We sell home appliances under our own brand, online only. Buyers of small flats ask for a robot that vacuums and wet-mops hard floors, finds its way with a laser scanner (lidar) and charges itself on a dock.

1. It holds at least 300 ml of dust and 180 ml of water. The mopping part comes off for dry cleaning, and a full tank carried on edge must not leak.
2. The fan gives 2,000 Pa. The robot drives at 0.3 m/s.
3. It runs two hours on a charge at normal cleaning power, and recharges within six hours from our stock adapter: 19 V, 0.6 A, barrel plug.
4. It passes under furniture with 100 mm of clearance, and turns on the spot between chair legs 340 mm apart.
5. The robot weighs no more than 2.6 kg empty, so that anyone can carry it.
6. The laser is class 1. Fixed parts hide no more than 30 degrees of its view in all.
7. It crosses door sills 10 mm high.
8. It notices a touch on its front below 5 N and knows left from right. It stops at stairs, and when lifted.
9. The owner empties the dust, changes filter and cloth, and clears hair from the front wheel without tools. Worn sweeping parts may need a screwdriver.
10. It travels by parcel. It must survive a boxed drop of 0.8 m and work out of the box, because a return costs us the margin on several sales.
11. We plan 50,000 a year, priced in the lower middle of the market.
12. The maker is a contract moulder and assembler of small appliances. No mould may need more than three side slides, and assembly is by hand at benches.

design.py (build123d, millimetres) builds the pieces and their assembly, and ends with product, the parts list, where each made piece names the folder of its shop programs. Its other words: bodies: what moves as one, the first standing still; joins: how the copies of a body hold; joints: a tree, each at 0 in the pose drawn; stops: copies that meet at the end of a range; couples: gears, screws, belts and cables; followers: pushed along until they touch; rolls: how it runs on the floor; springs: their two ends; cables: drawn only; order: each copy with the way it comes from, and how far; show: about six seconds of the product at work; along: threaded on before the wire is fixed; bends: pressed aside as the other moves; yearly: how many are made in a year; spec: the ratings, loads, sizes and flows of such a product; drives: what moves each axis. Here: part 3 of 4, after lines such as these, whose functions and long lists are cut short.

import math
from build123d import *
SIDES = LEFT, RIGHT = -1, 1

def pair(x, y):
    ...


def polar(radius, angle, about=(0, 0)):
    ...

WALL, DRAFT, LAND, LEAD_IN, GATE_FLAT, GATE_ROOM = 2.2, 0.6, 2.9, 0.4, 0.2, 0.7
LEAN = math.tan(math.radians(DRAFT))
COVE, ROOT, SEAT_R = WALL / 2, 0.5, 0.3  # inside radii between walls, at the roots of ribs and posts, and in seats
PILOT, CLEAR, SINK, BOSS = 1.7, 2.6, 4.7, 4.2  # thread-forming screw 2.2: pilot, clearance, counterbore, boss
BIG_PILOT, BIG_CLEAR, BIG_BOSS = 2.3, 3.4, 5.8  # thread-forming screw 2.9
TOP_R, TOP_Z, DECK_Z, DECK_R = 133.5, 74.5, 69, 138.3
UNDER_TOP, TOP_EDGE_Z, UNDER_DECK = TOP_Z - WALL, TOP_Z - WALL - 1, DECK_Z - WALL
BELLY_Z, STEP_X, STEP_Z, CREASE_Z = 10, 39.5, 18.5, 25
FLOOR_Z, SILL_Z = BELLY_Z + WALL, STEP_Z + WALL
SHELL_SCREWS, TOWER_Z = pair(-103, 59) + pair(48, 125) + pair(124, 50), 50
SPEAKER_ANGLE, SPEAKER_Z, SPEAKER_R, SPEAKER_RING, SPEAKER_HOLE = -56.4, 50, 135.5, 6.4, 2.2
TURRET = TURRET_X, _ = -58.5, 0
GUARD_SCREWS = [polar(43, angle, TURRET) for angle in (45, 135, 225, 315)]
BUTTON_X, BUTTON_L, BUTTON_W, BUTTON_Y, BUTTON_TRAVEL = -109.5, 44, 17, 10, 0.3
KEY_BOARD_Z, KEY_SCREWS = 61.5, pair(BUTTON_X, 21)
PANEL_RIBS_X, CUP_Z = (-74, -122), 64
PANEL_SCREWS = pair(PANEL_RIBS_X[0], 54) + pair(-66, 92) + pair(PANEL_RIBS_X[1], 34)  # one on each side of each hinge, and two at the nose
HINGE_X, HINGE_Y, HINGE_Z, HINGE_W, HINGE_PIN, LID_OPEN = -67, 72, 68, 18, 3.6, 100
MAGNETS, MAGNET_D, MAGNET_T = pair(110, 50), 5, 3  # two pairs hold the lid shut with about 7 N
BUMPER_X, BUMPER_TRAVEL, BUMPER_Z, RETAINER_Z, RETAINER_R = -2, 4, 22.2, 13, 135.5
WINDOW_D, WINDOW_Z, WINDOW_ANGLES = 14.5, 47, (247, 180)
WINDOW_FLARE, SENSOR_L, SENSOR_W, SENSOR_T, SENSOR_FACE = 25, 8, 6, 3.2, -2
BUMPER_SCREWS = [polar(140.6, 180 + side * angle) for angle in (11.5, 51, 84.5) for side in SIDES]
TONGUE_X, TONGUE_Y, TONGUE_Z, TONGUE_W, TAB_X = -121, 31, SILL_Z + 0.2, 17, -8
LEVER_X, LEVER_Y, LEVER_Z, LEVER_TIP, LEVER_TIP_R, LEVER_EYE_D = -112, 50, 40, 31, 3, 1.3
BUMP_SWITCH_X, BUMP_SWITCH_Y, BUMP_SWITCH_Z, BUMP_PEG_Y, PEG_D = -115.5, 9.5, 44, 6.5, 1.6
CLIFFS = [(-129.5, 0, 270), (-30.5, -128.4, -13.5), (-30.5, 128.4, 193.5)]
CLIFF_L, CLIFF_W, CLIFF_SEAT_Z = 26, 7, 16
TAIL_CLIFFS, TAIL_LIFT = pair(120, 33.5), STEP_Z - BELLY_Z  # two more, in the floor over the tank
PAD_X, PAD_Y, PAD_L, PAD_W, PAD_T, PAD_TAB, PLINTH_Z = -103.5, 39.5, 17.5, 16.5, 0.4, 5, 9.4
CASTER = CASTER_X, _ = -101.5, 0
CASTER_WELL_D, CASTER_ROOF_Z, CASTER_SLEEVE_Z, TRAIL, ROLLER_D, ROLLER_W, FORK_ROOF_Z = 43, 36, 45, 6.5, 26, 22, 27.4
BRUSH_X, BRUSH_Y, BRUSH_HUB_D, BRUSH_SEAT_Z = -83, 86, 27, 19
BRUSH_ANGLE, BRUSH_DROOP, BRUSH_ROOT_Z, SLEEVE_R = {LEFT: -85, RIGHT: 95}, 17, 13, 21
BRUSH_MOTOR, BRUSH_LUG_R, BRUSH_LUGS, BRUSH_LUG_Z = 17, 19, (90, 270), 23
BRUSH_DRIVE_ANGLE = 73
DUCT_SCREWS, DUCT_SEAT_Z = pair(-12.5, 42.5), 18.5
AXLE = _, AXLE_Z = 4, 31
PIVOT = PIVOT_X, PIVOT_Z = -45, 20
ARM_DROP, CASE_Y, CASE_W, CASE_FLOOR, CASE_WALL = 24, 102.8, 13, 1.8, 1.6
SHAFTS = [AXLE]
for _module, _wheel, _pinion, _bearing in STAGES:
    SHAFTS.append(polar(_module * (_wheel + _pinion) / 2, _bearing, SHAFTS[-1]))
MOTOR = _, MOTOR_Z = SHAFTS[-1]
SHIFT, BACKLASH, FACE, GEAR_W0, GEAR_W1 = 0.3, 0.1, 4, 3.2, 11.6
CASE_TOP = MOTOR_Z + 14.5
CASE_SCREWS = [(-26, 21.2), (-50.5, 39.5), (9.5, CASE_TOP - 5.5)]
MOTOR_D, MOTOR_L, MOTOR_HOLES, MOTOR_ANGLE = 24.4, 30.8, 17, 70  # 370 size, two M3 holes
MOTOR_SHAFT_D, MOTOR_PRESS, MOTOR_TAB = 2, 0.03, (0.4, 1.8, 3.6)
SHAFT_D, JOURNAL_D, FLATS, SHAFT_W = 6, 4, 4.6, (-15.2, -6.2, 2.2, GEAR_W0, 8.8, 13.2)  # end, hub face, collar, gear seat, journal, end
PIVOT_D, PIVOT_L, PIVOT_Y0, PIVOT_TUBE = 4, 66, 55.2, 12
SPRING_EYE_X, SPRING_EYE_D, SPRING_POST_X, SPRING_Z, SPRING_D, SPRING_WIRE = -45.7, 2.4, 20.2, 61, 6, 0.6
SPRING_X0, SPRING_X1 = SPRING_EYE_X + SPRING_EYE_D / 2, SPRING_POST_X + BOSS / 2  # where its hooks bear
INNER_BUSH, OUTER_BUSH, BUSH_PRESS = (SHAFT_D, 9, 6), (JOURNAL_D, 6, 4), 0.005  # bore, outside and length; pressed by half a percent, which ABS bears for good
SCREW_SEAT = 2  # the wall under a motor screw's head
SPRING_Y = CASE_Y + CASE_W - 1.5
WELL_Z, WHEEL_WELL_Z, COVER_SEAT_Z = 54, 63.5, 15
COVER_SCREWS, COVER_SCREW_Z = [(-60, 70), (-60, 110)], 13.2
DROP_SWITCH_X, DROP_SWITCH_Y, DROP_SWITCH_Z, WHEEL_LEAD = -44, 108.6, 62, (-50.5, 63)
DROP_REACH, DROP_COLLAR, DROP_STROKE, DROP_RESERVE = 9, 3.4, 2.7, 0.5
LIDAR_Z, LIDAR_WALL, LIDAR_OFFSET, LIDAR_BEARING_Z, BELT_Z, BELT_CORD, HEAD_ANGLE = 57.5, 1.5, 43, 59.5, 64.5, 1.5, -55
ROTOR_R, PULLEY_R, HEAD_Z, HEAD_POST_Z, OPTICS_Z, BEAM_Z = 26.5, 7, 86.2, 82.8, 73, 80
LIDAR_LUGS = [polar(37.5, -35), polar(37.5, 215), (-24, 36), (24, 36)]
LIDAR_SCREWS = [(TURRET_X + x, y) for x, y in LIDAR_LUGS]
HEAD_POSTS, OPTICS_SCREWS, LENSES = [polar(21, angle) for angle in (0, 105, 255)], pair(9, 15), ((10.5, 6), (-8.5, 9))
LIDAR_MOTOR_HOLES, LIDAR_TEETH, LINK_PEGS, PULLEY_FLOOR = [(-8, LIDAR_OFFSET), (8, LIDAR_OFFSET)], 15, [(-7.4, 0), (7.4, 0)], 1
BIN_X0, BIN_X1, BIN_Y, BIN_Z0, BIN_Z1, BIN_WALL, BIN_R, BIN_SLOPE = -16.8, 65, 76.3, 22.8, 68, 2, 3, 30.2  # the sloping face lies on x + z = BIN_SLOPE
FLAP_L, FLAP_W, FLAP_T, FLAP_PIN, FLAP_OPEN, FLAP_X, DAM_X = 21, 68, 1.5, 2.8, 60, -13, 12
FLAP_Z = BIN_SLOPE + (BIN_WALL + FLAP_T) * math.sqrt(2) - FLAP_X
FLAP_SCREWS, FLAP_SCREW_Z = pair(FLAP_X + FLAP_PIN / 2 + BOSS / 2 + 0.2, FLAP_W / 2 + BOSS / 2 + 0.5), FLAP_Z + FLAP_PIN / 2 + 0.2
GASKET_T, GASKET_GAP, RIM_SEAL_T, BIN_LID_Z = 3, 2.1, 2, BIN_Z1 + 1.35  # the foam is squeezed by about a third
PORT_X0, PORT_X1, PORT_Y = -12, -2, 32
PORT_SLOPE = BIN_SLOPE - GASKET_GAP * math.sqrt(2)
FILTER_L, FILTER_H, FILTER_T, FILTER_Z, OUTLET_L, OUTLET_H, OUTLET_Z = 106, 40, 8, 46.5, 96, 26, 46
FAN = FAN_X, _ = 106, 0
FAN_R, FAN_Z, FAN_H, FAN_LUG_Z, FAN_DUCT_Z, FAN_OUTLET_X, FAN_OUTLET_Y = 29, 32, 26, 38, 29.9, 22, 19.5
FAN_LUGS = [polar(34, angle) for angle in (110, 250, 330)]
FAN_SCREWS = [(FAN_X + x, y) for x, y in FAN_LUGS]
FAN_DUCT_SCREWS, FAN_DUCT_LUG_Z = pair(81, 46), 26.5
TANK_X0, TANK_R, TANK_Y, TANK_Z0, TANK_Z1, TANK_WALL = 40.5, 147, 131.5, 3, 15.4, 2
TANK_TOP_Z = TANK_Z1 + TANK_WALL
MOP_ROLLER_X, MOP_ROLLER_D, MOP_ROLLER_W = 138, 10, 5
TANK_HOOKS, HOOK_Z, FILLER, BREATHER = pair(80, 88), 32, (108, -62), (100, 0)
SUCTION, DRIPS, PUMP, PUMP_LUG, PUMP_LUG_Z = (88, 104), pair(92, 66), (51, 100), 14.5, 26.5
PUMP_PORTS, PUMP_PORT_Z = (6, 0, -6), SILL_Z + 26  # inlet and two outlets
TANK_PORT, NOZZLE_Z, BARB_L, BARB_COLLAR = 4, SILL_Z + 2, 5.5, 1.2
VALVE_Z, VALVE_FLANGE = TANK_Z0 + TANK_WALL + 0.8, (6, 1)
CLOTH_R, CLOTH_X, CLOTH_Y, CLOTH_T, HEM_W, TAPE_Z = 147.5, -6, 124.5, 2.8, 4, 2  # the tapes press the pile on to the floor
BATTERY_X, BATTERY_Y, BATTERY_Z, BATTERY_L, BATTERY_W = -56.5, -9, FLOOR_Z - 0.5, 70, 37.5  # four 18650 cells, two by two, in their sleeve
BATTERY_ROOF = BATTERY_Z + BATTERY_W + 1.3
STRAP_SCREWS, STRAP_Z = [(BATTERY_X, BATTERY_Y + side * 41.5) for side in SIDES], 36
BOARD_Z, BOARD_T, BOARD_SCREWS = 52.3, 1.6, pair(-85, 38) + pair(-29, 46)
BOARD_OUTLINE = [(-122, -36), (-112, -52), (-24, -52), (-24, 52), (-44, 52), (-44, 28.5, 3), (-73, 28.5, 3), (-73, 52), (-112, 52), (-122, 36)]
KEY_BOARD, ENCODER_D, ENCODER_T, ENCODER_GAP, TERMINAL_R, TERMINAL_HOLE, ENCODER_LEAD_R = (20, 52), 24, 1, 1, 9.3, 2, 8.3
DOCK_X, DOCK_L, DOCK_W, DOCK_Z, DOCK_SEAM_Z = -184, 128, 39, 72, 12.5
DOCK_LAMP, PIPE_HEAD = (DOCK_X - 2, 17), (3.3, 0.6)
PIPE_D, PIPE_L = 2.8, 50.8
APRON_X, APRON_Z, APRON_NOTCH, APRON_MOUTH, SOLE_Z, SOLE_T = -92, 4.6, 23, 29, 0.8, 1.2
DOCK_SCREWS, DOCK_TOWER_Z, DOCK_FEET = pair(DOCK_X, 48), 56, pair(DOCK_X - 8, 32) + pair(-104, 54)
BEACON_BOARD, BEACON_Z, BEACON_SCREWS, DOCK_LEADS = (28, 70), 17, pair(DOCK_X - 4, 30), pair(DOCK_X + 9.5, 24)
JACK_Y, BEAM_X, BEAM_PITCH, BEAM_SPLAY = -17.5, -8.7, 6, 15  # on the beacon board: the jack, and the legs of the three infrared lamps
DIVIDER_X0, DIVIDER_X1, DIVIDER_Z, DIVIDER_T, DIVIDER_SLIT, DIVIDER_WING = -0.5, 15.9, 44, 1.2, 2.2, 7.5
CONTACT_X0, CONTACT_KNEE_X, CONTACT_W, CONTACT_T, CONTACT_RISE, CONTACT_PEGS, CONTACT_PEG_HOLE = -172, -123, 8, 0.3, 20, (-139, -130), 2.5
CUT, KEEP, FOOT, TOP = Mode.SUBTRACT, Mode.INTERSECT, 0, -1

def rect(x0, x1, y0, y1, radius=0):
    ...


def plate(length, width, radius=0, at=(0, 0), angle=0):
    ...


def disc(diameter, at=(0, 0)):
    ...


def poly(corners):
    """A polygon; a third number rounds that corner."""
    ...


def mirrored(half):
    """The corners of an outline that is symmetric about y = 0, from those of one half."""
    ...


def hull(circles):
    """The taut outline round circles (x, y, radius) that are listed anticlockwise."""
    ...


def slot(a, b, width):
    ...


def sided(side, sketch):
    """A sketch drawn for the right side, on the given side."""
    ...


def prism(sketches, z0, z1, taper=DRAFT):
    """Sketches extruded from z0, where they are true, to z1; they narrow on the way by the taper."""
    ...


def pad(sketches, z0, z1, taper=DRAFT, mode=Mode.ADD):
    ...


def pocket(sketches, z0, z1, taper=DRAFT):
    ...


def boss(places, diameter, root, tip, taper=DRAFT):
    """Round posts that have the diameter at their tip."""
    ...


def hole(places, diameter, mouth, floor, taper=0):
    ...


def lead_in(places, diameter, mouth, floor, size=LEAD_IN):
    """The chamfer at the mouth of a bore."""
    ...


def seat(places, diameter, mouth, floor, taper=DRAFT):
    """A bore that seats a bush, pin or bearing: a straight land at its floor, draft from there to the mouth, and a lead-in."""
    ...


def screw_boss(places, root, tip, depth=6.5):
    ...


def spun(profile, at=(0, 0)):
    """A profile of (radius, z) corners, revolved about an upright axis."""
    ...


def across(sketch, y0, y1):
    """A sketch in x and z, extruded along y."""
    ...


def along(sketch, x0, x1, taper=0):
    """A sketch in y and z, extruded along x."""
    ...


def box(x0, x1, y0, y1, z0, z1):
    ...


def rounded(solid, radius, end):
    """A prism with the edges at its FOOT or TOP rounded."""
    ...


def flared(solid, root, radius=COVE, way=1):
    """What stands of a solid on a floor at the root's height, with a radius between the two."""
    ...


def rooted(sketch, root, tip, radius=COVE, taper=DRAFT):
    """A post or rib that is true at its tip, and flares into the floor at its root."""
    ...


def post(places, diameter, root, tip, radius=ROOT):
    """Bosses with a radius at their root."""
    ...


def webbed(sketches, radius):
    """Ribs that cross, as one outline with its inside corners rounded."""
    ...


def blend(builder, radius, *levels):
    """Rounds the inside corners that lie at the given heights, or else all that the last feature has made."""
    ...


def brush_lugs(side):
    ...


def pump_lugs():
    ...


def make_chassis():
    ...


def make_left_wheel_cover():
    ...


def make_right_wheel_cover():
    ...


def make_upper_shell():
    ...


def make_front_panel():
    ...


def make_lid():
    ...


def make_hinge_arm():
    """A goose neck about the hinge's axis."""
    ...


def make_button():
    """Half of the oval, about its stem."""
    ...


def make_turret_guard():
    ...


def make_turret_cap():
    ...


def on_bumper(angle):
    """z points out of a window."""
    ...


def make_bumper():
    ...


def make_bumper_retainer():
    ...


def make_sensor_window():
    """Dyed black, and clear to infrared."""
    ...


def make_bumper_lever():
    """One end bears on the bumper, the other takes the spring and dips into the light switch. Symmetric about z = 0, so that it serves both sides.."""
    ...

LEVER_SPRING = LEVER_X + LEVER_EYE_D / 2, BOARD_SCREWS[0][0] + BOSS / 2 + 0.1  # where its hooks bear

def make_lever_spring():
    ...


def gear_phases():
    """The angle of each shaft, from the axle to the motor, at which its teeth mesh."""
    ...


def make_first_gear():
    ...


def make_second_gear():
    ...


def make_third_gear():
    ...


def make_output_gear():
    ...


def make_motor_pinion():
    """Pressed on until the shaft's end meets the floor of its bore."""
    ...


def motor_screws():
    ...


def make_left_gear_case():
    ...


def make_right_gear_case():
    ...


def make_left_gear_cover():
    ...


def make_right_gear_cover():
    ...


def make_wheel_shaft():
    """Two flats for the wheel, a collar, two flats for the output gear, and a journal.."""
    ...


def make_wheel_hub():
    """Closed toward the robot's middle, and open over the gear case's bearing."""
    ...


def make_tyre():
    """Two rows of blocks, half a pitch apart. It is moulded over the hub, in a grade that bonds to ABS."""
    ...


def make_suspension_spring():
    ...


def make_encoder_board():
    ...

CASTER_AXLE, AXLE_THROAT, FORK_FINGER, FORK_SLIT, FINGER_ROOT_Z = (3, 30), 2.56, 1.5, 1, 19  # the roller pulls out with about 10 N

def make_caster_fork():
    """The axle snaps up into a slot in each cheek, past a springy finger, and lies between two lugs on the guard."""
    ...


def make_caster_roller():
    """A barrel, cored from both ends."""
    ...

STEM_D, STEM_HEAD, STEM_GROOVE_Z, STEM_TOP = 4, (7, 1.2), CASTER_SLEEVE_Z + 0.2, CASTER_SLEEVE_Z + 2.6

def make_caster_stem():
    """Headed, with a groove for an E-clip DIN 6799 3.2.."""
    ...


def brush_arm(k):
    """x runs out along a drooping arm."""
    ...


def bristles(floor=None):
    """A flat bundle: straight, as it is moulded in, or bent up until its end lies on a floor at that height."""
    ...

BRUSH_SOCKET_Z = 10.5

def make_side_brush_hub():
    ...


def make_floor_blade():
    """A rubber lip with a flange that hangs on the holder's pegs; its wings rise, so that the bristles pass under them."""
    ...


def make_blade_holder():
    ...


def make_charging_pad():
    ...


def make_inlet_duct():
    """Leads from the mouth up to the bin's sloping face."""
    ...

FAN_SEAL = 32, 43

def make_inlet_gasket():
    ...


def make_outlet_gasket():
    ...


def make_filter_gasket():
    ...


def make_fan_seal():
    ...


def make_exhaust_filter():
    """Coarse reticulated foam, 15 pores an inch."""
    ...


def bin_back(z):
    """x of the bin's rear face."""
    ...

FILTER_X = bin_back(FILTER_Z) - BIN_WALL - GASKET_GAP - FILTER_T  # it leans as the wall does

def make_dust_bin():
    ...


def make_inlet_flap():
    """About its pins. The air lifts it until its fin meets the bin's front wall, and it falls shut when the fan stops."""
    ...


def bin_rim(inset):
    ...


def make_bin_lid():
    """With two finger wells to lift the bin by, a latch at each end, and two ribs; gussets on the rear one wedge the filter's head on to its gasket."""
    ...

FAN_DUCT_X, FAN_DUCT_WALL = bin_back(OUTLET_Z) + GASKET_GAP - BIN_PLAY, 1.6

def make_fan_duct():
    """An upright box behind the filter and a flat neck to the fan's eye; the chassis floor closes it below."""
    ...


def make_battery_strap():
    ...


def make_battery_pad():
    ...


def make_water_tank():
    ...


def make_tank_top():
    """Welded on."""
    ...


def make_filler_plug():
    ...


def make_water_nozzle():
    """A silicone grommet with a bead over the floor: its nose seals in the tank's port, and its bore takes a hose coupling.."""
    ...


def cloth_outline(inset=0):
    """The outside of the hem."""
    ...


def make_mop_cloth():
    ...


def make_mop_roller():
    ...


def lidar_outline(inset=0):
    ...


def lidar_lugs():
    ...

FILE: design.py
def make_lidar_base():
    floor = LIDAR_Z + LIDAR_WALL
    with BuildPart() as base:
        pad(lidar_outline(), floor, UNDER_DECK - 0.5, 1)
        add(rounded(prism(lidar_outline(), floor, LIDAR_Z, 1), 1.2, FOOT))
        pad(lidar_lugs(), floor, floor + LIDAR_WALL, 0)
        add(rounded(prism(lidar_outline(LIDAR_WALL), floor, UNDER_DECK, -DRAFT), LIDAR_WALL / 2, FOOT), mode=CUT)
        pad(disc(35.6), floor, LIDAR_BEARING_Z + 6.5, 1)
        blend(base, LIDAR_WALL / 2)
        seat([(0, 0)], 32.14, LIDAR_BEARING_Z + 6.5, LIDAR_BEARING_Z, 2 * DRAFT)  # seat of a 6804-ZZ bearing; the bond line takes up the moulding's scatter
        blend(base, SEAT_R, LIDAR_BEARING_Z)
        add(rounded(prism(disc(29), LIDAR_BEARING_Z, floor, 0), SEAT_R, FOOT), mode=CUT)
        boss(LINK_PEGS, PEG_D - 0.15, floor, floor + 1.6, 2)  # they set the link's coil on the axis
        with BuildSketch(mode=Mode.PRIVATE) as code:  # 12 degree teeth, and a 6 degree one for the index
            for k in range(LIDAR_TEETH):
                with PolarLocations(21.1, 1, 360 * k / LIDAR_TEETH):
                    Rectangle(1.2, 4.4 if k else 2.2)
        pad(code.sketch, floor, floor + 4)
        blend(base, ROOT)
        hole(LIDAR_LUGS, CLEAR, floor, floor + LIDAR_WALL)
        hole([(0, LIDAR_OFFSET)], 6.3, LIDAR_Z, floor)
        lead_in([(0, LIDAR_OFFSET)], 6.3, LIDAR_Z, floor)
        pad([disc(4.6, at) for at in LIDAR_MOTOR_HOLES], floor, LIDAR_Z + SCREW_SEAT, 0)
        hole(LIDAR_MOTOR_HOLES, 2.3, LIDAR_Z, LIDAR_Z + SCREW_SEAT)
        pocket(plate(4, 9, 1, (0, -6)), LIDAR_Z, floor, 0)
    return base.part


def make_lidar_rotor():
    shoulder, deck, low = LIDAR_BEARING_Z + 7, LIDAR_BEARING_Z + 9, BELT_Z - 2
    profile = [(8.3, deck), (ROTOR_R - 0.05, deck, 2), (ROTOR_R + 0.01, BELT_Z - 0.8, ROOT), (ROTOR_R + 1.6, BELT_Z - 1.1), (ROTOR_R + 1.6, low), (ROTOR_R - 1.4, low), (ROTOR_R - 1.5, shoulder + 0.5, LIDAR_WALL / 2),
               (11.4, shoulder + 0.5, SEAT_R), (11.4, shoulder), (9.94, shoulder, SEAT_R), (9.94, shoulder - LAND), (9.89, shoulder - 5.3), (9.6, shoulder - 5.9), (8.5, shoulder - 5.9)]
    with BuildPart() as rotor:
        add(spun(profile))
        screw_boss(HEAD_POSTS, deck, HEAD_POST_Z)
        boss(OPTICS_SCREWS, BOSS, deck, OPTICS_Z)
        blend(rotor, LIDAR_WALL / 2, deck)
        hole(OPTICS_SCREWS, PILOT + 0.05, OPTICS_Z, shoulder, DRAFT)
        pocket(plate(6, 5, 0.5, (-21.1, 0)), deck, shoulder, 0)
    return rotor.part


def make_lidar_cap():
    """Its rim is the upper flange of the belt's groove."""
    low = BELT_Z + 1
    with BuildPart() as cap:
        add(spun([(0, HEAD_Z), (ROTOR_R + 1.4, HEAD_Z, 1), (ROTOR_R + 1.65, low), (ROTOR_R + 0.2, low), (ROTOR_R - 0.05, HEAD_Z - 1.4, ROOT), (0, HEAD_Z - 1.4)]))
        boss(HEAD_POSTS, 7.2, HEAD_Z - 1, HEAD_POST_Z)
        blend(cap, ROOT)
        hole(HEAD_POSTS, SINK, HEAD_Z, HEAD_Z - 2)
        hole(HEAD_POSTS, CLEAR, HEAD_POST_Z, HEAD_Z)
        add([along(disc(d - 0.5, (y, BEAM_Z)), -30, -20) for y, d in LENSES], mode=CUT)
    return cap.part


def make_lidar_pulley():
    """Pressed on until the shaft's end meets the floor of its bore, which brings the groove level with the belt."""
    r, bore = PULLEY_R, (MOTOR_SHAFT_D - MOTOR_PRESS) / 2
    with BuildPart() as pulley:
        add(spun([(0, PULLEY_FLOOR), (bore, PULLEY_FLOOR), (bore, -2.7), (bore + 0.3, -3), (2.5, -3), (2.6, 0.3), (r - 1.3, 0.3), (r - 1.2, -1.9), (r + 1.4, -1.9), (r + 1.4, -1.1), (r, -0.6), (r, 0.6),
                  (r + 1.4, 1.1), (r + 1.4, 1.9), (0, 1.9)]))
    return pulley.part


# ---------------------------------------------------------------- boards

def make_main_board():
    with BuildPart() as board:
        pad(poly(BOARD_OUTLINE), 0, BOARD_T, 0)
        hole(BOARD_SCREWS, 2.7, 0, BOARD_T)
    return board.part


def make_button_board():
    with BuildPart() as board:
        pad(plate(*KEY_BOARD), 0, BOARD_T, 0)
        hole([(0, y) for _, y in KEY_SCREWS], 2.7, 0, BOARD_T)
    return board.part


def make_beacon_board():
    with BuildPart() as board:
        pad(plate(*BEACON_BOARD), 0, BOARD_T, 0)
        pocket(rect(DIVIDER_X0 - 0.8, 20, -BEAM_PITCH / 2 - 1.4, BEAM_PITCH / 2 + 1.4, 1), 0, BOARD_T, 0)
        hole([(x - DOCK_X, y) for x, y in BEACON_SCREWS], 2.7, 0, BOARD_T)
    return board.part


# ---------------------------------------------------------------- dock

def dock_oval(inset=0):
    return slot(*pair(DOCK_X, (DOCK_L - DOCK_W) / 2), DOCK_W - 2 * inset)


def dock_outline(inset=0):
    """The oval of the tower, and an apron with a funnel that leads the caster in."""
    y, x = DOCK_L / 2 - inset, APRON_X - inset
    corners = [(DOCK_X, y), (x, y, 8 - inset), (x, APRON_MOUTH + inset, 4 - inset), (CASTER_X - 5, APRON_NOTCH + inset, inset), (CASTER_X - 20 - inset, APRON_NOTCH + inset, 12 + inset)]
    return poly(mirrored(corners)) + dock_oval(inset)


def dock_body(inset=0):
    """The tower's foot and the apron."""
    return prism(dock_oval(inset), SOLE_Z, DOCK_SEAM_Z - inset, 1), prism(dock_outline(inset), SOLE_Z, APRON_Z - inset, 1)


def beam_divider():
    """One of two black walls. The middle lamp shines through the slit between them, 3 degrees each way."""
    y, mask = BEAM_PITCH / 2, DIVIDER_X1 - DIVIDER_T
    return webbed([rect(DIVIDER_X0, DIVIDER_X1, y - DIVIDER_T / 2, y + DIVIDER_T / 2), rect(mask, DIVIDER_X1, DIVIDER_SLIT / 2, DIVIDER_WING)], 1)

def make_dock_base():
    wall, sole_top = 1.7, SOLE_Z + SOLE_T
    with BuildPart() as base:
        add(dock_body())
        add(flared(prism(dock_oval(), SOLE_Z - 1, DOCK_SEAM_Z - 1, 1), APRON_Z, wall / 2) & box(DOCK_X + 8, APRON_X, -DOCK_L, DOCK_L, SOLE_Z, DOCK_Z))
        pad(dock_oval(WALL + 0.35), DOCK_SEAM_Z - 0.5, DOCK_SEAM_Z + 2, 0)
        blend(base, SEAT_R, DOCK_SEAM_Z)
        add([rounded(room, wall / 2, TOP) for room in dock_body(wall)], mode=CUT)
        add(rounded(prism(dock_oval(WALL + 1.6), DOCK_SEAM_Z + 2, DOCK_SEAM_Z, 0), ROOT, FOOT), mode=CUT)
        add([rooted(Pos(DOCK_X, 0) * sided(side, beam_divider()), DOCK_SEAM_Z, DIVIDER_Z, ROOT) for side in SIDES])
        post(DOCK_SCREWS, 10.2, DOCK_SEAM_Z, DOCK_TOWER_Z, wall / 2)
        add([rounded(prism(disc(7.6, at), DOCK_SEAM_Z - wall, DOCK_TOWER_Z - WALL), ROOT, TOP) for at in DOCK_SCREWS], mode=CUT)
        hole(DOCK_SCREWS, BIG_CLEAR, DOCK_TOWER_Z - WALL, DOCK_TOWER_Z)
        post(BEACON_SCREWS, BOSS, DOCK_SEAM_Z, BEACON_Z)
        hole(BEACON_SCREWS, PILOT, BEACON_Z, DOCK_SEAM_Z - wall)
        hole(DOCK_LEADS, 4, DOCK_SEAM_Z, DOCK_SEAM_Z - wall)
        for x, y in pair(PAD_X, PAD_Y):
            pad(rect(CONTACT_PEGS[0] - 3, CONTACT_KNEE_X - 2, y - 3, y + 3), APRON_Z - wall, sole_top + CONTACT_T, 0)
            pocket(rect(CONTACT_KNEE_X, x + 7, y - CONTACT_W / 2 - 1, y + CONTACT_W / 2 + 1, 1), APRON_Z, APRON_Z - wall, 0)
            pad([disc(CONTACT_PEG_HOLE - 0.1, (peg, y)) for peg in CONTACT_PEGS], sole_top + CONTACT_T, SOLE_Z + 0.1, 0)
    return base.part


def make_dock_sole():
    top = SOLE_Z + SOLE_T
    with BuildPart() as sole:
        pad(dock_outline(1.75), SOLE_Z, top, 0)
        pad([rect(DOCK_X - 14, DOCK_X + 14, y - 0.55, y + 0.55) for y in (-14, 14)], DOCK_SEAM_Z - 1.7, top, -DRAFT)
        blend(sole, ROOT, top)
        hole(DOCK_SCREWS, 8, SOLE_Z, top)
        hole([at for peg in CONTACT_PEGS for at in pair(peg, PAD_Y)], CONTACT_PEG_HOLE, SOLE_Z, top)
    return sole.part


def jack_notch():
    return prism(rect(DOCK_X - DOCK_W / 2 - 2, DOCK_X - DOCK_W / 2 + 4.5, JACK_Y - 6.3, JACK_Y + 6.3), DOCK_SEAM_Z - 1, BEACON_Z + 13.5, 3)


def make_dock_tower():
    """Dyed black, and clear to infrared; a light pipe brings the lamp up to its roof."""
    with BuildPart() as tower:
        pad(dock_oval(0.25), DOCK_SEAM_Z, DOCK_Z, 1)
        fillet(tower.edges().group_by(Axis.Z)[-1], 4)
        room = prism(dock_oval(0.25 + WALL), DOCK_SEAM_Z, DOCK_Z - WALL, 1)
        add(room.fillet(2, room.edges().group_by(Axis.Z)[-1]), mode=CUT)
        boss(DOCK_SCREWS, BIG_BOSS, DOCK_Z - WALL, DOCK_TOWER_Z)
        hole(DOCK_SCREWS, BIG_PILOT + 0.1, DOCK_TOWER_Z, DOCK_Z - WALL - 1, DRAFT)
        hole([DOCK_LAMP], PIPE_HEAD[0] + 0.1, DOCK_Z, DOCK_Z - PIPE_HEAD[1])
        hole([DOCK_LAMP], PIPE_D + 0.1, DOCK_Z, DOCK_Z - WALL)
        add(jack_notch(), mode=CUT)
    return tower.part


CONTACT_BEND, CONTACT_CREST, CONTACT_TAIL = 2, 3, 4
CONTACT_EYE = CONTACT_X0 + 2, 1.2  # x and diameter of the hole that takes the wire


def contact_ramp():
    """Length of the straight ramp that brings the crest up to the charging pad."""
    rise = math.radians(CONTACT_RISE)
    climb = PLINTH_Z - PAD_T - (SOLE_Z + SOLE_T + CONTACT_T)
    return (climb - (CONTACT_BEND + CONTACT_CREST + CONTACT_T) * (1 - math.cos(rise))) / math.sin(rise)


def make_dock_contact():
    """A leaf, clamped at its root, whose crest presses on the robot's pad.."""
    z = SOLE_Z + SOLE_T + CONTACT_T / 2
    with BuildPart() as leaf:
        with BuildSketch(Plane.XZ):
            with BuildLine():
                root = Line((CONTACT_X0, z), (CONTACT_KNEE_X, z))
                knee = JernArc(root @ 1, root % 1, CONTACT_BEND + CONTACT_T / 2, CONTACT_RISE)
                ramp = PolarLine(knee @ 1, contact_ramp(), CONTACT_RISE)
                crest = JernArc(ramp @ 1, ramp % 1, CONTACT_CREST + CONTACT_T / 2, -3 * CONTACT_RISE)
                PolarLine(crest @ 1, CONTACT_TAIL, -2 * CONTACT_RISE)
            trace(line_width=CONTACT_T)
        extrude(amount=CONTACT_W / 2, both=True)
        hole([(peg, 0) for peg in CONTACT_PEGS], CONTACT_PEG_HOLE, 0, 4)
        hole([(CONTACT_EYE[0], 0)], CONTACT_EYE[1], 0, 4)
    return leaf.part


# ---------------------------------------------------------------- bought parts, modelled simply

def tapping_screw(d, length, head=None):
    r, crown = (head or 1.9 * d) / 2, 0.83 * d
    with BuildPart() as screw:
        add(spun([(0, -length), (0.1 * d, -length), (d / 2, 0.8 * d - length), (d / 2, 0), (r, 0), (r, 0.48 * d), (0.63 * d, crown), (0, crown)]))
        pocket([plate(d, 0.25 * d, 0, (0, 0), angle) for angle in (0, 90)], crown, 0.35 * d, 0)
    return screw.part


def pan_screw(d, length, head, high):
    with BuildPart() as screw:
        add(spun([(0, -length), (0.38 * d, -length), (d / 2, 0.12 * d - length), (d / 2, 0), (head / 2, 0), (head / 2, 0.45 * high), (0.3 * head, high), (0, high)]))
        pocket([plate(0.9 * d, 0.22 * d, 0, (0, 0), angle) for angle in (0, 90)], high, 0.4 * high, 0)
    return screw.part


def make_light_pipe():
    r, head, under = PIPE_D / 2, PIPE_HEAD[0] / 2, -PIPE_HEAD[1]
    with BuildPart() as pipe:
        add(spun([(0, 0), (head, 0), (head, under), (r, under), (r, under - PIPE_L + 0.3), (r - 0.3, under - PIPE_L), (0, under - PIPE_L)]))
    return pipe.part


def dowel(d, length, edge=None):
    with BuildPart() as pin:
        Cylinder(d / 2, length, align=(Align.CENTER, Align.CENTER, Align.MIN))
        chamfer(pin.edges().filter_by(GeomType.CIRCLE), edge or d / 10)
    return pin.part


def ring(bore, outside, width, edge=0.3):
    with BuildPart() as part:
        pad(disc(outside) - disc(bore), 0, width, 0)
        chamfer(part.edges().filter_by(GeomType.CIRCLE), edge)
    return part.part


def make_e_clip():
    with BuildPart() as clip:
        pad(disc(7) - disc(3.2) - rect(0, 5, -1.35, 1.35), 0, 0.6, 0)
    return clip.part


def make_wheel_motor():
    """The can with its magnets; z = 0 is the mounting face."""
    with BuildPart() as can:
        pad(disc(MOTOR_D), -MOTOR_L, 0, 0)
        pad(disc(6.4), 0, 1.6, 0)
        pad(disc(6.4), -MOTOR_L, -MOTOR_L - ENCODER_GAP, 0)  # the encoder board lies on this boss, and the tabs pass through it
        pad([plate(*MOTOR_TAB[:2], 0, (x, 0)) for x in (-TERMINAL_R, TERMINAL_R)], -MOTOR_L, -MOTOR_L - MOTOR_TAB[2], 0)
        hole([(0, 0)], 16.6, -3.6, 4 - MOTOR_L)
        hole([(0, 0)], MOTOR_SHAFT_D + 0.05, 2, -MOTOR_L - ENCODER_GAP)
        hole(pair(0, MOTOR_HOLES / 2), 3, 0, -3.5)
    return can.part


MAGNET_W, MAGNET_BORE_L = -MOTOR_L - ENCODER_GAP - ENCODER_T - 2, 3


def make_wheel_motor_rotor():
    with BuildPart() as rotor:
        pad(disc(MOTOR_SHAFT_D), MAGNET_W - MAGNET_BORE_L, GEAR_W1, 0)
        chamfer(rotor.edges().filter_by(GeomType.CIRCLE), 0.2)
        pad(disc(15.8), -3.7, 4.2 - MOTOR_L, 0)
    return rotor.part


def make_encoder_magnet():
    """Its closed hub stops on the shaft's end."""
    with BuildPart() as magnet:
        pad(disc(11), 0, -2.5, 0)
        pad(disc(4.4), 0, -MAGNET_BORE_L - 0.8, 0)
        hole([(0, 0)], MOTOR_SHAFT_D - 0.02, 0, -MAGNET_BORE_L)
        lead_in([(0, 0)], MOTOR_SHAFT_D, 0, -1, 0.3)
    return magnet.part


def make_brush_motor():
    """A gear motor about its output; the motor stands on the gearbox at +x."""
    lugs = [polar(BRUSH_LUG_R, angle) for angle in BRUSH_LUGS]
    with BuildPart() as unit:
        pad(hull([(0, 0, 10), (BRUSH_MOTOR, 0, 13)]), BRUSH_SEAT_Z, BRUSH_SEAT_Z + 11, 0)
        pad(disc(MOTOR_D, (BRUSH_MOTOR, 0)), BRUSH_SEAT_Z + 11, BRUSH_SEAT_Z + 29, 0)
        pad([plate(0.6, 2, 0, (BRUSH_MOTOR, y)) for y in (-8, 8)], BRUSH_SEAT_Z + 29, BRUSH_SEAT_Z + 31.5, 0)
        pad(disc(12), BRUSH_SEAT_Z - WALL, BRUSH_SEAT_Z, 0)
        pad(slot(*lugs, 6.4), BRUSH_LUG_Z, BRUSH_LUG_Z + 1.6, 0)
        hole(lugs, CLEAR, BRUSH_LUG_Z, BRUSH_LUG_Z + 1.6)
        hole([(0, 0)], 8.1, BRUSH_SEAT_Z - WALL, BRUSH_SEAT_Z + 9)
        hole([(0, 0)], 16, BRUSH_SEAT_Z + 2, BRUSH_SEAT_Z + 6)
    return unit.part


def make_brush_motor_shaft():
    shoulder = BRUSH_SEAT_Z - WALL - 0.8
    with BuildPart() as shaft:
        pad(disc(8), shoulder, BRUSH_SEAT_Z + 8.9, 0)
        pad(disc(15), BRUSH_SEAT_Z + 2.1, BRUSH_SEAT_Z + 5.9, 0)
        pad(plate(5, 5), BRUSH_SOCKET_Z, shoulder, 0)
        hole([(0, 0)], PILOT, BRUSH_SOCKET_Z, BRUSH_SOCKET_Z + 6.5)
    return shaft.part


def make_fan():
    """The blower's volute with its stator and driver."""
    top = FAN_Z + FAN_H
    with BuildPart() as fan:
        pad([disc(2 * FAN_R), rect(0, FAN_OUTLET_X, FAN_OUTLET_Y - 9.4, FAN_OUTLET_Y + 9.4)], FAN_Z, top, 0)
        pad([slot(at, (at[0] * 0.7, at[1] * 0.7), 6.4) for at in FAN_LUGS], FAN_LUG_Z, FAN_LUG_Z + 1.6, 0)
        pad(disc(38), top, top + 3, 0)
        pocket([disc(2 * FAN_R - 3), rect(0, FAN_OUTLET_X + 1, FAN_OUTLET_Y - 7.9, FAN_OUTLET_Y + 7.9)], FAN_Z + 1.5, top - 1.5, 0)
        pad(disc(21), top - 11, top - 1.5, 0)
        hole([(0, 0)], FAN_SEAL[0] - 2, FAN_Z, FAN_Z + 1.5)
        hole([(0, 0)], 3.05, top - 11, top + 1)
        hole([(0, 0)], 8, top - 3, top - 1)
        hole(FAN_LUGS, CLEAR, FAN_LUG_Z, FAN_LUG_Z + 1.6)
    return fan.part


def make_fan_impeller():
    top, back = FAN_Z + FAN_H, FAN_Z + 12
    with BuildPart() as impeller:
        pad(disc(46), back, back + 1.4, 0)
        pad(disc(26) - disc(22), back, top - 2.5, 0)
        pad([Rot(0, 0, angle) * plate(13, 1, 0, (16, 0), 50) for angle in range(0, 360, 40)], FAN_Z + 2.5, back, 0)
        pad(disc(3), back, top + 0.9, 0)
        pad(disc(7), top - 2.9, top - 1.1, 0)
    return impeller.part


LIDAR_MOTOR_L = 12.3


def make_lidar_motor():
    with BuildPart() as can:
        pad(disc(MOTOR_D), -LIDAR_MOTOR_L, 0, 0)
        pad(disc(6.2), 0, 1.4, 0)
        hole([(0, 0)], 13, -3, 2 - LIDAR_MOTOR_L)
        hole([(0, 0)], MOTOR_SHAFT_D + 0.05, 2, 1 - LIDAR_MOTOR_L)
        hole([(x, 0) for x, _ in LIDAR_MOTOR_HOLES], 2, 0, -2.5)
    return can.part


def make_lidar_motor_rotor():
    with BuildPart() as rotor:
        pad(disc(MOTOR_SHAFT_D), 1.1 - LIDAR_MOTOR_L, BELT_Z - LIDAR_Z + PULLEY_FLOOR, 0)
        chamfer(rotor.edges().filter_by(GeomType.CIRCLE), 0.2)
        pad(disc(12.4), -3.1, 2.1 - LIDAR_MOTOR_L, 0)
    return rotor.part


def make_lidar_belt():
    """Drawn as it runs, stretched by a tenth."""
    path = hull([(0, 0, ROTOR_R + BELT_CORD / 2), (0, LIDAR_OFFSET, PULLEY_R + BELT_CORD / 2)]).wire()
    with BuildPart() as belt:
        with BuildSketch(Plane(path @ 0, z_dir=path % 0)):
            Circle(BELT_CORD / 2)
        sweep(path=path)
    return belt.part


def make_lidar_optics():
    """Laser, lens and line sensor in one holder, on a board with the light fork and the receiving coil."""
    with BuildPart() as optics:
        pad(disc(49) - [disc(5.4, at) for at in HEAD_POSTS], OPTICS_Z, OPTICS_Z + 1, 0)
        pad(poly([(-19, -14), (-6, -14), (4, -8, 2), (4, 8, 2), (-6, 14), (-19, 14)]), OPTICS_Z + 1, BEAM_Z + 4.3, 0)
        add([along(disc(d - 0.6, (y, BEAM_Z)), -18, -22.5) for y, d in LENSES])
        pad(disc(15.6) - disc(12), LIDAR_BEARING_Z + 2, OPTICS_Z, 0)
        pad(plate(5.4, 4, 0, (-21.1, 0)), LIDAR_Z + 3.5, OPTICS_Z, 0)
        pocket(plate(2.8, 5, 0, (-21.1, 0)), LIDAR_Z + 3.5, LIDAR_Z + 6.5, 0)
        hole(OPTICS_SCREWS, CLEAR, OPTICS_Z, OPTICS_Z + 1)
    return optics.part


def make_lidar_link():
    """The fixed board with the sending coil and the light receiver."""
    with BuildPart() as link:
        pad(disc(19), LIDAR_Z + 1.5, LIDAR_Z + 2.5, 0)
        pad(disc(10.6) - disc(5), LIDAR_Z + 2.5, LIDAR_Z + 10, 0)
        pad(disc(3), LIDAR_Z + 2.5, LIDAR_Z + 7, 0)
        hole(LINK_PEGS, PEG_D + 0.05, LIDAR_Z + 1.5, LIDAR_Z + 2.5)
    return link.part


def make_battery():
    with BuildPart() as pack:
        add(across(plate(BATTERY_W, BATTERY_W, 9, (0, BATTERY_W / 2)), -BATTERY_L / 2, BATTERY_L / 2))
    return pack.part


def make_pump():
    with BuildPart() as pump:
        add(along(plate(22, 22, 2, (0, SILL_Z + 11)), -7, 7))
        add(along(disc(15.5, (0, SILL_Z + 11)), 7, 27))
        pad(slot((0, -PUMP_LUG), (0, PUMP_LUG), 6.4), PUMP_LUG_Z, PUMP_LUG_Z + 1.6, 0)
        pad([disc(3.2, (0, y)) for y in PUMP_PORTS], SILL_Z + 22, PUMP_PORT_Z, 0)
        hole([(0, y) for y in PUMP_PORTS], 1.6, PUMP_PORT_Z, SILL_Z + 11)
        add(along(disc(16, (0, SILL_Z + 11)), -3, 3), mode=CUT)
        hole(pair(0, PUMP_LUG), CLEAR, PUMP_LUG_Z, PUMP_LUG_Z + 1.6)
    return pump.part


def make_hose_coupling():
    """z = 0 is the underside of its collar."""
    barb = [(1.25, 0), (1.25, BARB_L - 2.5), (1.5, BARB_L - 2.5), (1.05, BARB_L), (0.75, BARB_L)]
    with BuildPart() as coupling:
        add(spun([(r, -z) for r, z in barb[::-1]] + [(2.5, 0), (2.5, BARB_COLLAR)] + [(r, BARB_COLLAR + z) for r, z in barb]))
    return coupling.part


def make_tank_valve():
    """A duckbill; its lips stay shut under the 2.6 kPa of a full tank on edge, and the pump draws them open."""
    flange, thick = VALVE_FLANGE
    with BuildPart() as valve:
        pad(disc(flange), 0, thick, 0)
        add(prism(disc(3.6), thick, 6, 0) & across(poly([(-1.9, 0), (1.9, 0), (1.9, 2.5), (0.5, 6), (-0.5, 6), (-1.9, 2.5)]), -2, 2))
        add(prism(disc(2.4), 0, 6, 0) & across(poly([(-1.3, 0), (1.3, 0), (1.3, 2.3), (0.03, 5.4), (0.03, 6), (-0.03, 6), (-0.03, 5.4), (-1.3, 2.3)]), -2, 2), mode=CUT)
    return valve.part


def make_vent_membrane():
    with BuildPart() as patch:
        pad(disc(9), 0, 0.3, 0)
    return patch.part


def make_cloth_hem():
    """A folded tape, drawn solid."""
    with BuildPart() as hem:
        pad(cloth_outline() - cloth_outline(HEM_W), 0.4, CLOTH_T, 0)
    return hem.part


def make_rim_seal():
    with BuildPart() as strip:
        pad(bin_rim(0) - bin_rim(BIN_WALL), BIN_LID_Z, BIN_LID_Z - RIM_SEAL_T, 0)
    return strip.part


def make_speaker():
    with BuildPart() as speaker:
        add(spun([(0, 0), (14, 0), (14, 5), (12.5, 5), (5, 3), (0, 4)]))
    return speaker.part


def make_filter():
    """Pleats in a frame."""
    pleats, pitch = 20, (FILTER_L - 4) / 20
    zigzag = [(1 + (FILTER_T - 2.4) * (k % 2), k * pitch / 2 + 2 - FILTER_L / 2) for k in range(2 * pleats + 1)]
    with BuildPart() as element:
        add(along(plate(FILTER_L, FILTER_H) - plate(FILTER_L - 5, FILTER_H - 5), 0, FILTER_T))
        pad(poly(zigzag + [(x + 0.6, y) for x, y in zigzag[::-1]]), 1 - FILTER_H / 2, FILTER_H / 2 - 1, 0)
    return element.part


def make_cliff_sensor():
    half = CLIFF_L / 2 - 0.9
    with BuildPart() as sensor:
        pad(plate(CLIFF_L, CLIFF_W, 1), BELLY_Z + 0.3, BELLY_Z + 1.5, 0)
        pad(plate(2 * half, CLIFF_W - 1.2, 0.6), BELLY_Z + 1.5, CLIFF_SEAT_Z + 3, 0)
        pad(plate(3, CLIFF_W - 1), BELLY_Z, BELLY_Z + 0.3, 0)
        add([across(poly([(end * (half - 0.2), CLIFF_SEAT_Z), (end * (half + 0.5), CLIFF_SEAT_Z), (end * (half - 0.2), CLIFF_SEAT_Z + 2.5)]), -1.5, 1.5) for end in (-1, 1)])
        pocket([plate(1, CLIFF_W, 0, (end * (half - 1.3), 0)) for end in (-1, 1)], BELLY_Z + 1.5, CLIFF_SEAT_Z + 3, 0)
    return sensor.part


def make_bumper_switch():
    """A light fork that opens toward +y, about its screw; a peg of the chassis keeps it from turning."""
    middle = LEVER_Z + 2.5
    with BuildPart() as switch:
        pad(rect(-2.5, 2.5, 3.5, 17.5), CASTER_ROOF_Z + WALL + 0.3, middle + 4.5, 0)
        pad(slot((0, 0), (0, 4), 4.9), BUMP_SWITCH_Z, BUMP_SWITCH_Z + 1.3, 0)
        pocket(rect(-3, 3, 11, 18), middle - 1.4, middle + 1.4, 0)
        hole([(0, 0)], CLEAR, BUMP_SWITCH_Z, BUMP_SWITCH_Z + 1.3)
        hole([(0, BUMP_PEG_Y)], PEG_D + 0.1, CASTER_ROOF_Z, CASTER_ROOF_Z + WALL + 3)
    return switch.part


DROP_FLANGE_Z = DROP_SWITCH_Z - 1


def make_drop_switch():
    """About its screw; the collar round its plunger is a pilot in the roof of the wheel well."""
    at, low = [(DROP_REACH, 0)], WELL_Z + WALL + 0.3
    with BuildPart() as switch:
        pad(rect(3, DROP_REACH + 3, -2.1, 2.1), low, DROP_SWITCH_Z + 1.3, 0)
        pad(slot((0, 0), (4, 0), 4.1), DROP_SWITCH_Z, DROP_SWITCH_Z + 1.3, 0)
        pad(disc(DROP_COLLAR, *at), low, WELL_Z + 0.2, 0)
        hole([(0, 0)], CLEAR, DROP_SWITCH_Z, DROP_SWITCH_Z + 1.3)
        hole(at, 2.1, WELL_Z, DROP_FLANGE_Z)
        hole(at, 3.1, DROP_FLANGE_Z - DROP_STROKE, DROP_FLANGE_Z + 1 + DROP_RESERVE)
    return switch.part


def make_drop_plunger():
    """Pressed in by the gear case's top."""
    tip = CASE_TOP - (CASE_Y + CASE_W - DROP_SWITCH_Y) * LEAN
    with BuildPart() as plunger:
        add(spun([(0, tip), (1, tip, 0.9), (1, DROP_FLANGE_Z), (1.5, DROP_FLANGE_Z), (1.5, DROP_FLANGE_Z + 1), (0, DROP_FLANGE_Z + 1)], (DROP_REACH, 0)))
    return plunger.part


def make_infrared_sensor():
    with BuildPart() as sensor:
        pad(plate(SENSOR_L, SENSOR_W, 0.5), SENSOR_FACE - SENSOR_T, SENSOR_FACE, 0)
    return sensor.part


def make_tact_switch():
    with BuildPart() as switch:
        pad(plate(6, 6), 0, 3.6, 0)
        hole([(0, 0)], 3.6, 3.6, 3)
        hole([(0, 0)], 4.6, 3, 1.6 - BUTTON_TRAVEL)
    return switch.part


def make_tact_plunger():
    with BuildPart() as plunger:
        pad(disc(3.5), 3, 5, 0)
        pad(disc(4.5), 1.6, 3, 0)
    return plunger.part


def make_hook_tape():
    with BuildPart() as tape:
        pad(plate(20, 100, 2), TAPE_Z, TANK_Z0, 0)
    return tape.part


def make_foot():
    with BuildPart() as foot:
        pad(disc(10), 0, -SOLE_Z, 45)
    return foot.part


# ---------------------------------------------------------------- places

OVER = Rot(180, 0, 0)
HEAD = Pos(*TURRET) * Rot(0, 0, HEAD_ANGLE)
PHASES = gear_phases()
HOOK_TAPES = pair(56, 62) + [(87, 0)]


def on_arm(side, at=(0, 0), w=0, turn=0):
    """From a gear case's frame into the robot's."""
    return Pos(at[0], side * (CASE_Y + w), at[1]) * Rot(-side * 90, 0, 0) * Rot(0, 0, -side * turn)


def on_motor(side, w=0):
    """Turned so that y points to the upper of the motor's screws."""
    return on_arm(side, MOTOR, w, MOTOR_ANGLE + side * 90)


def on_brush_motor(side):
    return Pos(BRUSH_X, side * BRUSH_Y) * Rot(0, 0, -side * BRUSH_DRIVE_ANGLE)


def on_brush(side):
    return Pos(BRUSH_X, side * BRUSH_Y) * Rot(0, 0, BRUSH_ANGLE[side])


def from_above(places, z):
    return [Pos(x, y, z) for x, y in places]


def from_below(places, z):
    return [Pos(x, y, z) * OVER for x, y in places]


ON_DOCK = {LEFT: 2, RIGHT: 1}


if __name__ == "__main__":
    screw, long_screw, big_screw, flange_screw, washer_screw = tapping_screw(2.2, 6.5), tapping_screw(2.2, 9.5), tapping_screw(2.9, 9.5), tapping_screw(2.2, 6.5, 7), tapping_screw(2.2, 6.5, 10)
    motor_screw, wheel_screw, lidar_motor_screw = pan_screw(3, 5, 5.6, 2.4), pan_screw(3, 6, 5.6, 2.4), pan_screw(2, 4, 4, 1.6)
    gear_pin, pivot_pin, inner_bush, outer_bush, magnet = dowel(2, 12), dowel(PIVOT_D, PIVOT_L, 0.3), ring(*INNER_BUSH), ring(*OUTER_BUSH), make_encoder_magnet()
    first_gear, second_gear, third_gear, output_gear, pinion = make_first_gear(), make_second_gear(), make_third_gear(), make_output_gear(), make_motor_pinion()
    wheel_motor, wheel_rotor, encoder_board, wheel_shaft, hub, tyre = make_wheel_motor(), make_wheel_motor_rotor(), make_encoder_board(), make_wheel_shaft(), make_wheel_hub(), make_tyre()
    spring, lever, lever_spring, bumper_switch, drop_switch, drop_plunger = make_suspension_spring(), make_bumper_lever(), make_lever_spring(), make_bumper_switch(), make_drop_switch(), make_drop_plunger()
    brush_motor, brush_shaft, brush_hub, bundle, lifted_bundle = make_brush_motor(), make_brush_motor_shaft(), make_side_brush_hub(), bristles(0), bristles(APRON_Z)
    window, infrared, cliff, charging, nozzle, tape = make_sensor_window(), make_infrared_sensor(), make_cliff_sensor(), make_charging_pad(), make_water_nozzle(), make_hook_tape()
    hinge_arm, button, tact, plunger, contact, foot = make_hinge_arm(), make_button(), make_tact_switch(), make_tact_plunger(), make_dock_contact(), make_foot()
    coupling, lid_magnet, port_x = make_hose_coupling(), dowel(MAGNET_D, MAGNET_T), (PORT_X0 + PORT_X1) / 2
    assembly = Compound(children=[
        make_chassis(),  # Chassis-1
        make_left_wheel_cover(),  # Left wheel cover-1
        make_right_wheel_cover(),  # Right wheel cover-1
        *[at * screw for side in SIDES for at in from_below([(x, side * y) for x, y in COVER_SCREWS], COVER_SCREW_Z)],  # Wheel cover screw
        *[at * cliff for at in [*(Pos(x, y) * Rot(0, 0, angle) for x, y, angle in CLIFFS), *from_above(TAIL_CLIFFS, TAIL_LIFT)]],  # Cliff sensor
        *[Pos(*at) * charging for at in pair(PAD_X, PAD_Y)],  # Charging pad
        make_floor_blade(),  # Floor blade-1
        make_blade_holder(),  # Blade holder-1
        make_inlet_duct(),  # Inlet duct-1
        *[at * long_screw for at in from_above(DUCT_SCREWS, DUCT_SEAT_Z + 1.5)],  # Inlet duct screw
        Pos(port_x, 0, PORT_SLOPE - port_x) * Rot(0, 45, 0) * make_inlet_gasket(),  # Inlet gasket-1
        make_dust_bin(),  # Dust bin-1
        Pos(FLAP_X, 0, FLAP_Z) * Rot(0, 45, 0) * make_inlet_flap(),  # Inlet flap-1
        *[at * flange_screw for at in from_above(FLAP_SCREWS, FLAP_SCREW_Z)],  # Flap screw
        make_bin_lid(),  # Bin lid-1
        make_rim_seal(),  # Rim seal-1
        Pos(FILTER_X, 0, FILTER_Z) * Rot(0, DRAFT, 0) * make_filter(),  # Filter-1
        Pos(bin_back(FILTER_Z) - BIN_WALL, 0, FILTER_Z) * Rot(0, DRAFT - 90, 0) * make_filter_gasket(),  # Filter gasket-1
        Pos(FAN_DUCT_X, 0, OUTLET_Z) * Rot(0, DRAFT - 90, 0) * make_outlet_gasket(),  # Outlet gasket-1
        make_fan_duct(),  # Fan duct-1
        *[at * screw for at in from_above(FAN_DUCT_SCREWS, FAN_DUCT_LUG_Z + 1.5)],  # Fan duct screw
        Pos(*FAN, FAN_DUCT_Z) * make_fan_seal(),  # Fan seal-1
        Pos(*FAN) * make_fan(),  # Fan-1
        Pos(*FAN) * make_fan_impeller(),  # Fan impeller-1
        *[at * screw for at in from_above(FAN_SCREWS, FAN_LUG_Z + 1.6)],  # Fan screw
        Pos(FAN_X + FAN_OUTLET_X, FAN_OUTLET_Y, FAN_Z + FAN_H / 2) * Rot(0, 90, 0) * make_exhaust_filter(),  # Exhaust filter-1
        Pos(*PUMP) * make_pump(),  # Pump-1
        *[at * screw for at in from_above(pump_lugs(), PUMP_LUG_Z + 1.6)],  # Pump screw
        *[Pos(*at) * nozzle for at in (SUCTION, *DRIPS)],  # Water nozzle
        *[at * coupling for at in from_above((SUCTION, *DRIPS), NOZZLE_Z)],  # Hose coupling
        Rot(0, 0, SPEAKER_ANGLE) * Pos(SPEAKER_R + 0.05, 0, SPEAKER_Z) * Rot(0, 90 - DRAFT, 0) * make_speaker(),  # Speaker-1
        Pos(BATTERY_X, BATTERY_Y, BATTERY_Z) * make_battery(),  # Battery-1
        Pos(BATTERY_X, BATTERY_Y) * make_battery_strap(),  # Battery strap-1
        Pos(BATTERY_X, BATTERY_Y, BATTERY_ROOF) * OVER * make_battery_pad(),  # Battery pad-1
        *[at * screw for at in from_above(STRAP_SCREWS, STRAP_Z + 1.5)],  # Strap screw
        Pos(0, 0, BOARD_Z) * make_main_board(),  # Main board-1
        *[at * screw for at in from_above(BOARD_SCREWS, BOARD_Z + BOARD_T)],  # Main board screw

        on_arm(LEFT) * make_left_gear_case(),  # Left gear case-1
        on_arm(RIGHT) * make_right_gear_case(),  # Right gear case-1
        on_arm(LEFT) * make_left_gear_cover(),  # Left gear cover-1
        on_arm(RIGHT) * make_right_gear_cover(),  # Right gear cover-1
        *[on_arm(side, at, CASE_W + CASE_FLOOR - 2) * screw for side in SIDES for at in CASE_SCREWS],  # Gear case screw
        *[on_motor(side) * wheel_motor for side in SIDES],  # Wheel motor
        *[on_arm(side, MOTOR) * wheel_rotor for side in SIDES],  # Wheel motor rotor
        *[on_arm(side, at, SCREW_SEAT) * motor_screw for side in SIDES for at in motor_screws()],  # Wheel motor screw
        *[on_motor(side, -MOTOR_L - ENCODER_GAP) * Rot(0, 180, 0) * encoder_board for side in SIDES],  # Encoder board
        *[on_arm(side, MOTOR, MAGNET_W) * magnet for side in SIDES],  # Encoder magnet
        *[on_arm(side, MOTOR, 0, PHASES[4]) * pinion for side in SIDES],  # Motor pinion
        *[on_arm(side, SHAFTS[3], 0, PHASES[3]) * first_gear for side in SIDES],  # First gear
        *[on_arm(side, SHAFTS[2], 0, PHASES[2]) * second_gear for side in SIDES],  # Second gear
        *[on_arm(side, SHAFTS[1], 0, PHASES[1]) * third_gear for side in SIDES],  # Third gear
        *[on_arm(side, AXLE) * output_gear for side in SIDES],  # Output gear
        *[on_arm(side, at, 1.3) * gear_pin for side in SIDES for at in SHAFTS[1:-1]],  # Gear pin
        *[on_arm(side, AXLE, SHAFT_W[2] - 0.2 - INNER_BUSH[2]) * inner_bush for side in SIDES],  # Inner bush
        *[on_arm(side, AXLE, SHAFT_W[4] + 0.2) * outer_bush for side in SIDES],  # Outer bush
        *[on_arm(side, AXLE) * wheel_shaft for side in SIDES],  # Wheel shaft
        *[on_arm(side, AXLE) * hub for side in SIDES],  # Wheel hub
        *[on_arm(side, AXLE) * tyre for side in SIDES],  # Tyre
        *[on_arm(side, AXLE, SHAFT_W[0] - 1.8) * OVER * wheel_screw for side in SIDES],  # Wheel screw
        *[on_arm(side, PIVOT, PIVOT_Y0 - CASE_Y) * pivot_pin for side in SIDES],  # Pivot pin

        *[Pos(SPRING_X0, side * SPRING_Y, SPRING_Z) * Rot(0, 90, 0) * spring for side in SIDES],  # Suspension spring
        *[Pos(*at) * drop_switch for at in pair(DROP_SWITCH_X, DROP_SWITCH_Y)],  # Wheel drop switch
        *[Pos(*at) * drop_plunger for at in pair(DROP_SWITCH_X, DROP_SWITCH_Y)],  # Drop switch plunger
        *[at * screw for at in from_above(pair(DROP_SWITCH_X, DROP_SWITCH_Y), DROP_SWITCH_Z + 1.3)],  # Drop switch screw

        Pos(*CASTER) * make_caster_fork(),  # Caster fork-1
        Pos(*CASTER) * make_caster_stem(),  # Caster stem-1
        Pos(*CASTER, STEM_GROOVE_Z) * make_e_clip(),  # Caster clip-1
        Pos(CASTER_X + TRAIL, 0, ROLLER_D / 2) * Rot(90, 0, 0) * make_caster_roller(),  # Caster roller-1
        Pos(CASTER_X + TRAIL, CASTER_AXLE[1] / 2, ROLLER_D / 2) * Rot(90, 0, 0) * dowel(*CASTER_AXLE),  # Caster axle-1

        *[on_brush_motor(side) * brush_motor for side in SIDES],  # Brush gear motor
        *[on_brush(side) * brush_shaft for side in SIDES],  # Brush motor shaft
        *[at * screw for side in SIDES for at in from_above(brush_lugs(side), BRUSH_LUG_Z + 1.6)],  # Brush motor screw
        *[on_brush(side) * brush_hub for side in SIDES],  # Side brush hub
        *[on_brush(side) * brush_arm(k) * bundle for side in SIDES for k in range(3) if k != ON_DOCK[side]],  # Bristles
        *[on_brush(side) * brush_arm(ON_DOCK[side]) * lifted_bundle for side in SIDES],  # Bristles on the dock
        *[at * screw for at in from_below(pair(BRUSH_X, BRUSH_Y), BRUSH_SOCKET_Z - 1.8)],  # Side brush screw

        make_bumper(),  # Bumper-1
        make_bumper_retainer(),  # Bumper retainer-1
        *[at * screw for at in from_below(BUMPER_SCREWS, BUMPER_Z - 1.5)],  # Bumper screw
        *[on_bumper(angle) * window for angle in WINDOW_ANGLES],  # Sensor window
        on_bumper(WINDOW_ANGLES[0]) * infrared,  # Wall sensor-1
        on_bumper(WINDOW_ANGLES[1]) * infrared,  # Dock receiver-1
        *[at * washer_screw for at in from_above(pair(TONGUE_X, TONGUE_Y), TONGUE_Z + WALL + 0.2)],  # Tongue screw
        *[Pos(LEVER_X, side * LEVER_Y, LEVER_Z + 2.5) * Rot(90 - 90 * side, 0, 0) * lever for side in SIDES],  # Bumper lever
        *[at * flange_screw for at in from_above(pair(LEVER_X, LEVER_Y), LEVER_Z + 5.2)],  # Lever screw
        *[Pos(LEVER_SPRING[0], y, LEVER_Z + 2.5) * Rot(0, 90, 0) * lever_spring for _, y in BOARD_SCREWS[:2]],  # Lever spring
        *[Pos(BUMP_SWITCH_X, side * BUMP_SWITCH_Y) * Rot(0, 0, 90 - 90 * side) * bumper_switch for side in SIDES],  # Bumper switch
        *[at * screw for at in from_above(pair(BUMP_SWITCH_X, BUMP_SWITCH_Y), BUMP_SWITCH_Z + 1.3)],  # Bumper switch screw

        make_upper_shell(),  # Upper shell-1
        *[at * big_screw for at in from_below(SHELL_SCREWS, TOWER_Z - WALL)],  # Shell screw
        make_front_panel(),  # Front panel-1
        *[at * screw for at in from_below(PANEL_SCREWS, CUP_Z)],  # Panel screw
        make_lid(),  # Lid-1
        *[Pos(x, y, HINGE_Z) * Rot(90, 0, 0) * hinge_arm for x, y in pair(HINGE_X, HINGE_Y)],  # Hinge arm
        *[at * lid_magnet for z in (UNDER_TOP, DECK_Z - 0.1) for at in from_below(MAGNETS, z)],  # Lid magnet
        *[Pos(BUTTON_X, side * BUTTON_Y) * Rot(0, 0, 90 - 90 * side) * button for side in SIDES],  # Button
        Pos(BUTTON_X, 0, KEY_BOARD_Z - BOARD_T) * make_button_board(),  # Button board-1
        *[at * tact for at in from_above(pair(BUTTON_X, BUTTON_Y), KEY_BOARD_Z)],  # Tact switch
        *[at * plunger for at in from_above(pair(BUTTON_X, BUTTON_Y), KEY_BOARD_Z)],  # Tact switch plunger
        *[at * screw for at in from_below(KEY_SCREWS, KEY_BOARD_Z - BOARD_T)],  # Button board screw
        Pos(*TURRET) * make_turret_guard(),  # Turret guard-1
        Pos(*TURRET) * make_turret_cap(),  # Turret cap-1
        *[at * screw for at in from_above(GUARD_SCREWS, DECK_Z + 1.2)],  # Guard screw

        Pos(*TURRET) * make_lidar_base(),  # Lidar base-1
        *[at * screw for at in from_below(LIDAR_SCREWS, LIDAR_Z + 1.5)],  # Lidar screw
        Pos(*TURRET) * make_lidar_link(),  # Lidar link-1
        Pos(*TURRET, LIDAR_BEARING_Z) * ring(23.84, 32, 7),  # Lidar bearing outer ring-1
        Pos(*TURRET, LIDAR_BEARING_Z) * ring(20, 23.8, 7),  # Lidar bearing inner ring-1
        HEAD * make_lidar_rotor(),  # Lidar rotor-1
        HEAD * make_lidar_optics(),  # Lidar optics-1
        *[HEAD * at * screw for at in from_above(OPTICS_SCREWS, OPTICS_Z + 1)],  # Optics screw
        HEAD * make_lidar_cap(),  # Lidar cap-1
        *[HEAD * at * screw for at in from_above(HEAD_POSTS, HEAD_Z - 2)],  # Lidar cap screw
        Pos(TURRET_X, LIDAR_OFFSET, LIDAR_Z) * make_lidar_motor(),  # Lidar motor-1
        Pos(TURRET_X, LIDAR_OFFSET, LIDAR_Z) * make_lidar_motor_rotor(),  # Lidar motor rotor-1
        *[Pos(*TURRET) * at * lidar_motor_screw for at in from_above(LIDAR_MOTOR_HOLES, LIDAR_Z + SCREW_SEAT)],  # Lidar motor screw
        Pos(TURRET_X, LIDAR_OFFSET, BELT_Z) * make_lidar_pulley(),  # Lidar pulley-1
        Pos(*TURRET, BELT_Z) * make_lidar_belt(),  # Lidar belt-1

        make_water_tank(),  # Water tank-1
        make_tank_top(),  # Tank top-1
        Pos(*SUCTION, VALVE_Z) * make_tank_valve(),  # Tank valve-1
        Pos(*BREATHER, TANK_TOP_Z) * make_vent_membrane(),  # Vent membrane-1
        Pos(*FILLER) * make_filler_plug(),  # Filler plug-1
        *[Pos(*at) * tape for at in HOOK_TAPES],  # Hook tape
        make_mop_cloth(),  # Mop cloth-1
        make_cloth_hem(),  # Cloth hem-1
        Pos(MOP_ROLLER_X, 0, MOP_ROLLER_D / 2) * Rot(90, 0, 0) * make_mop_roller(),  # Mop roller-1
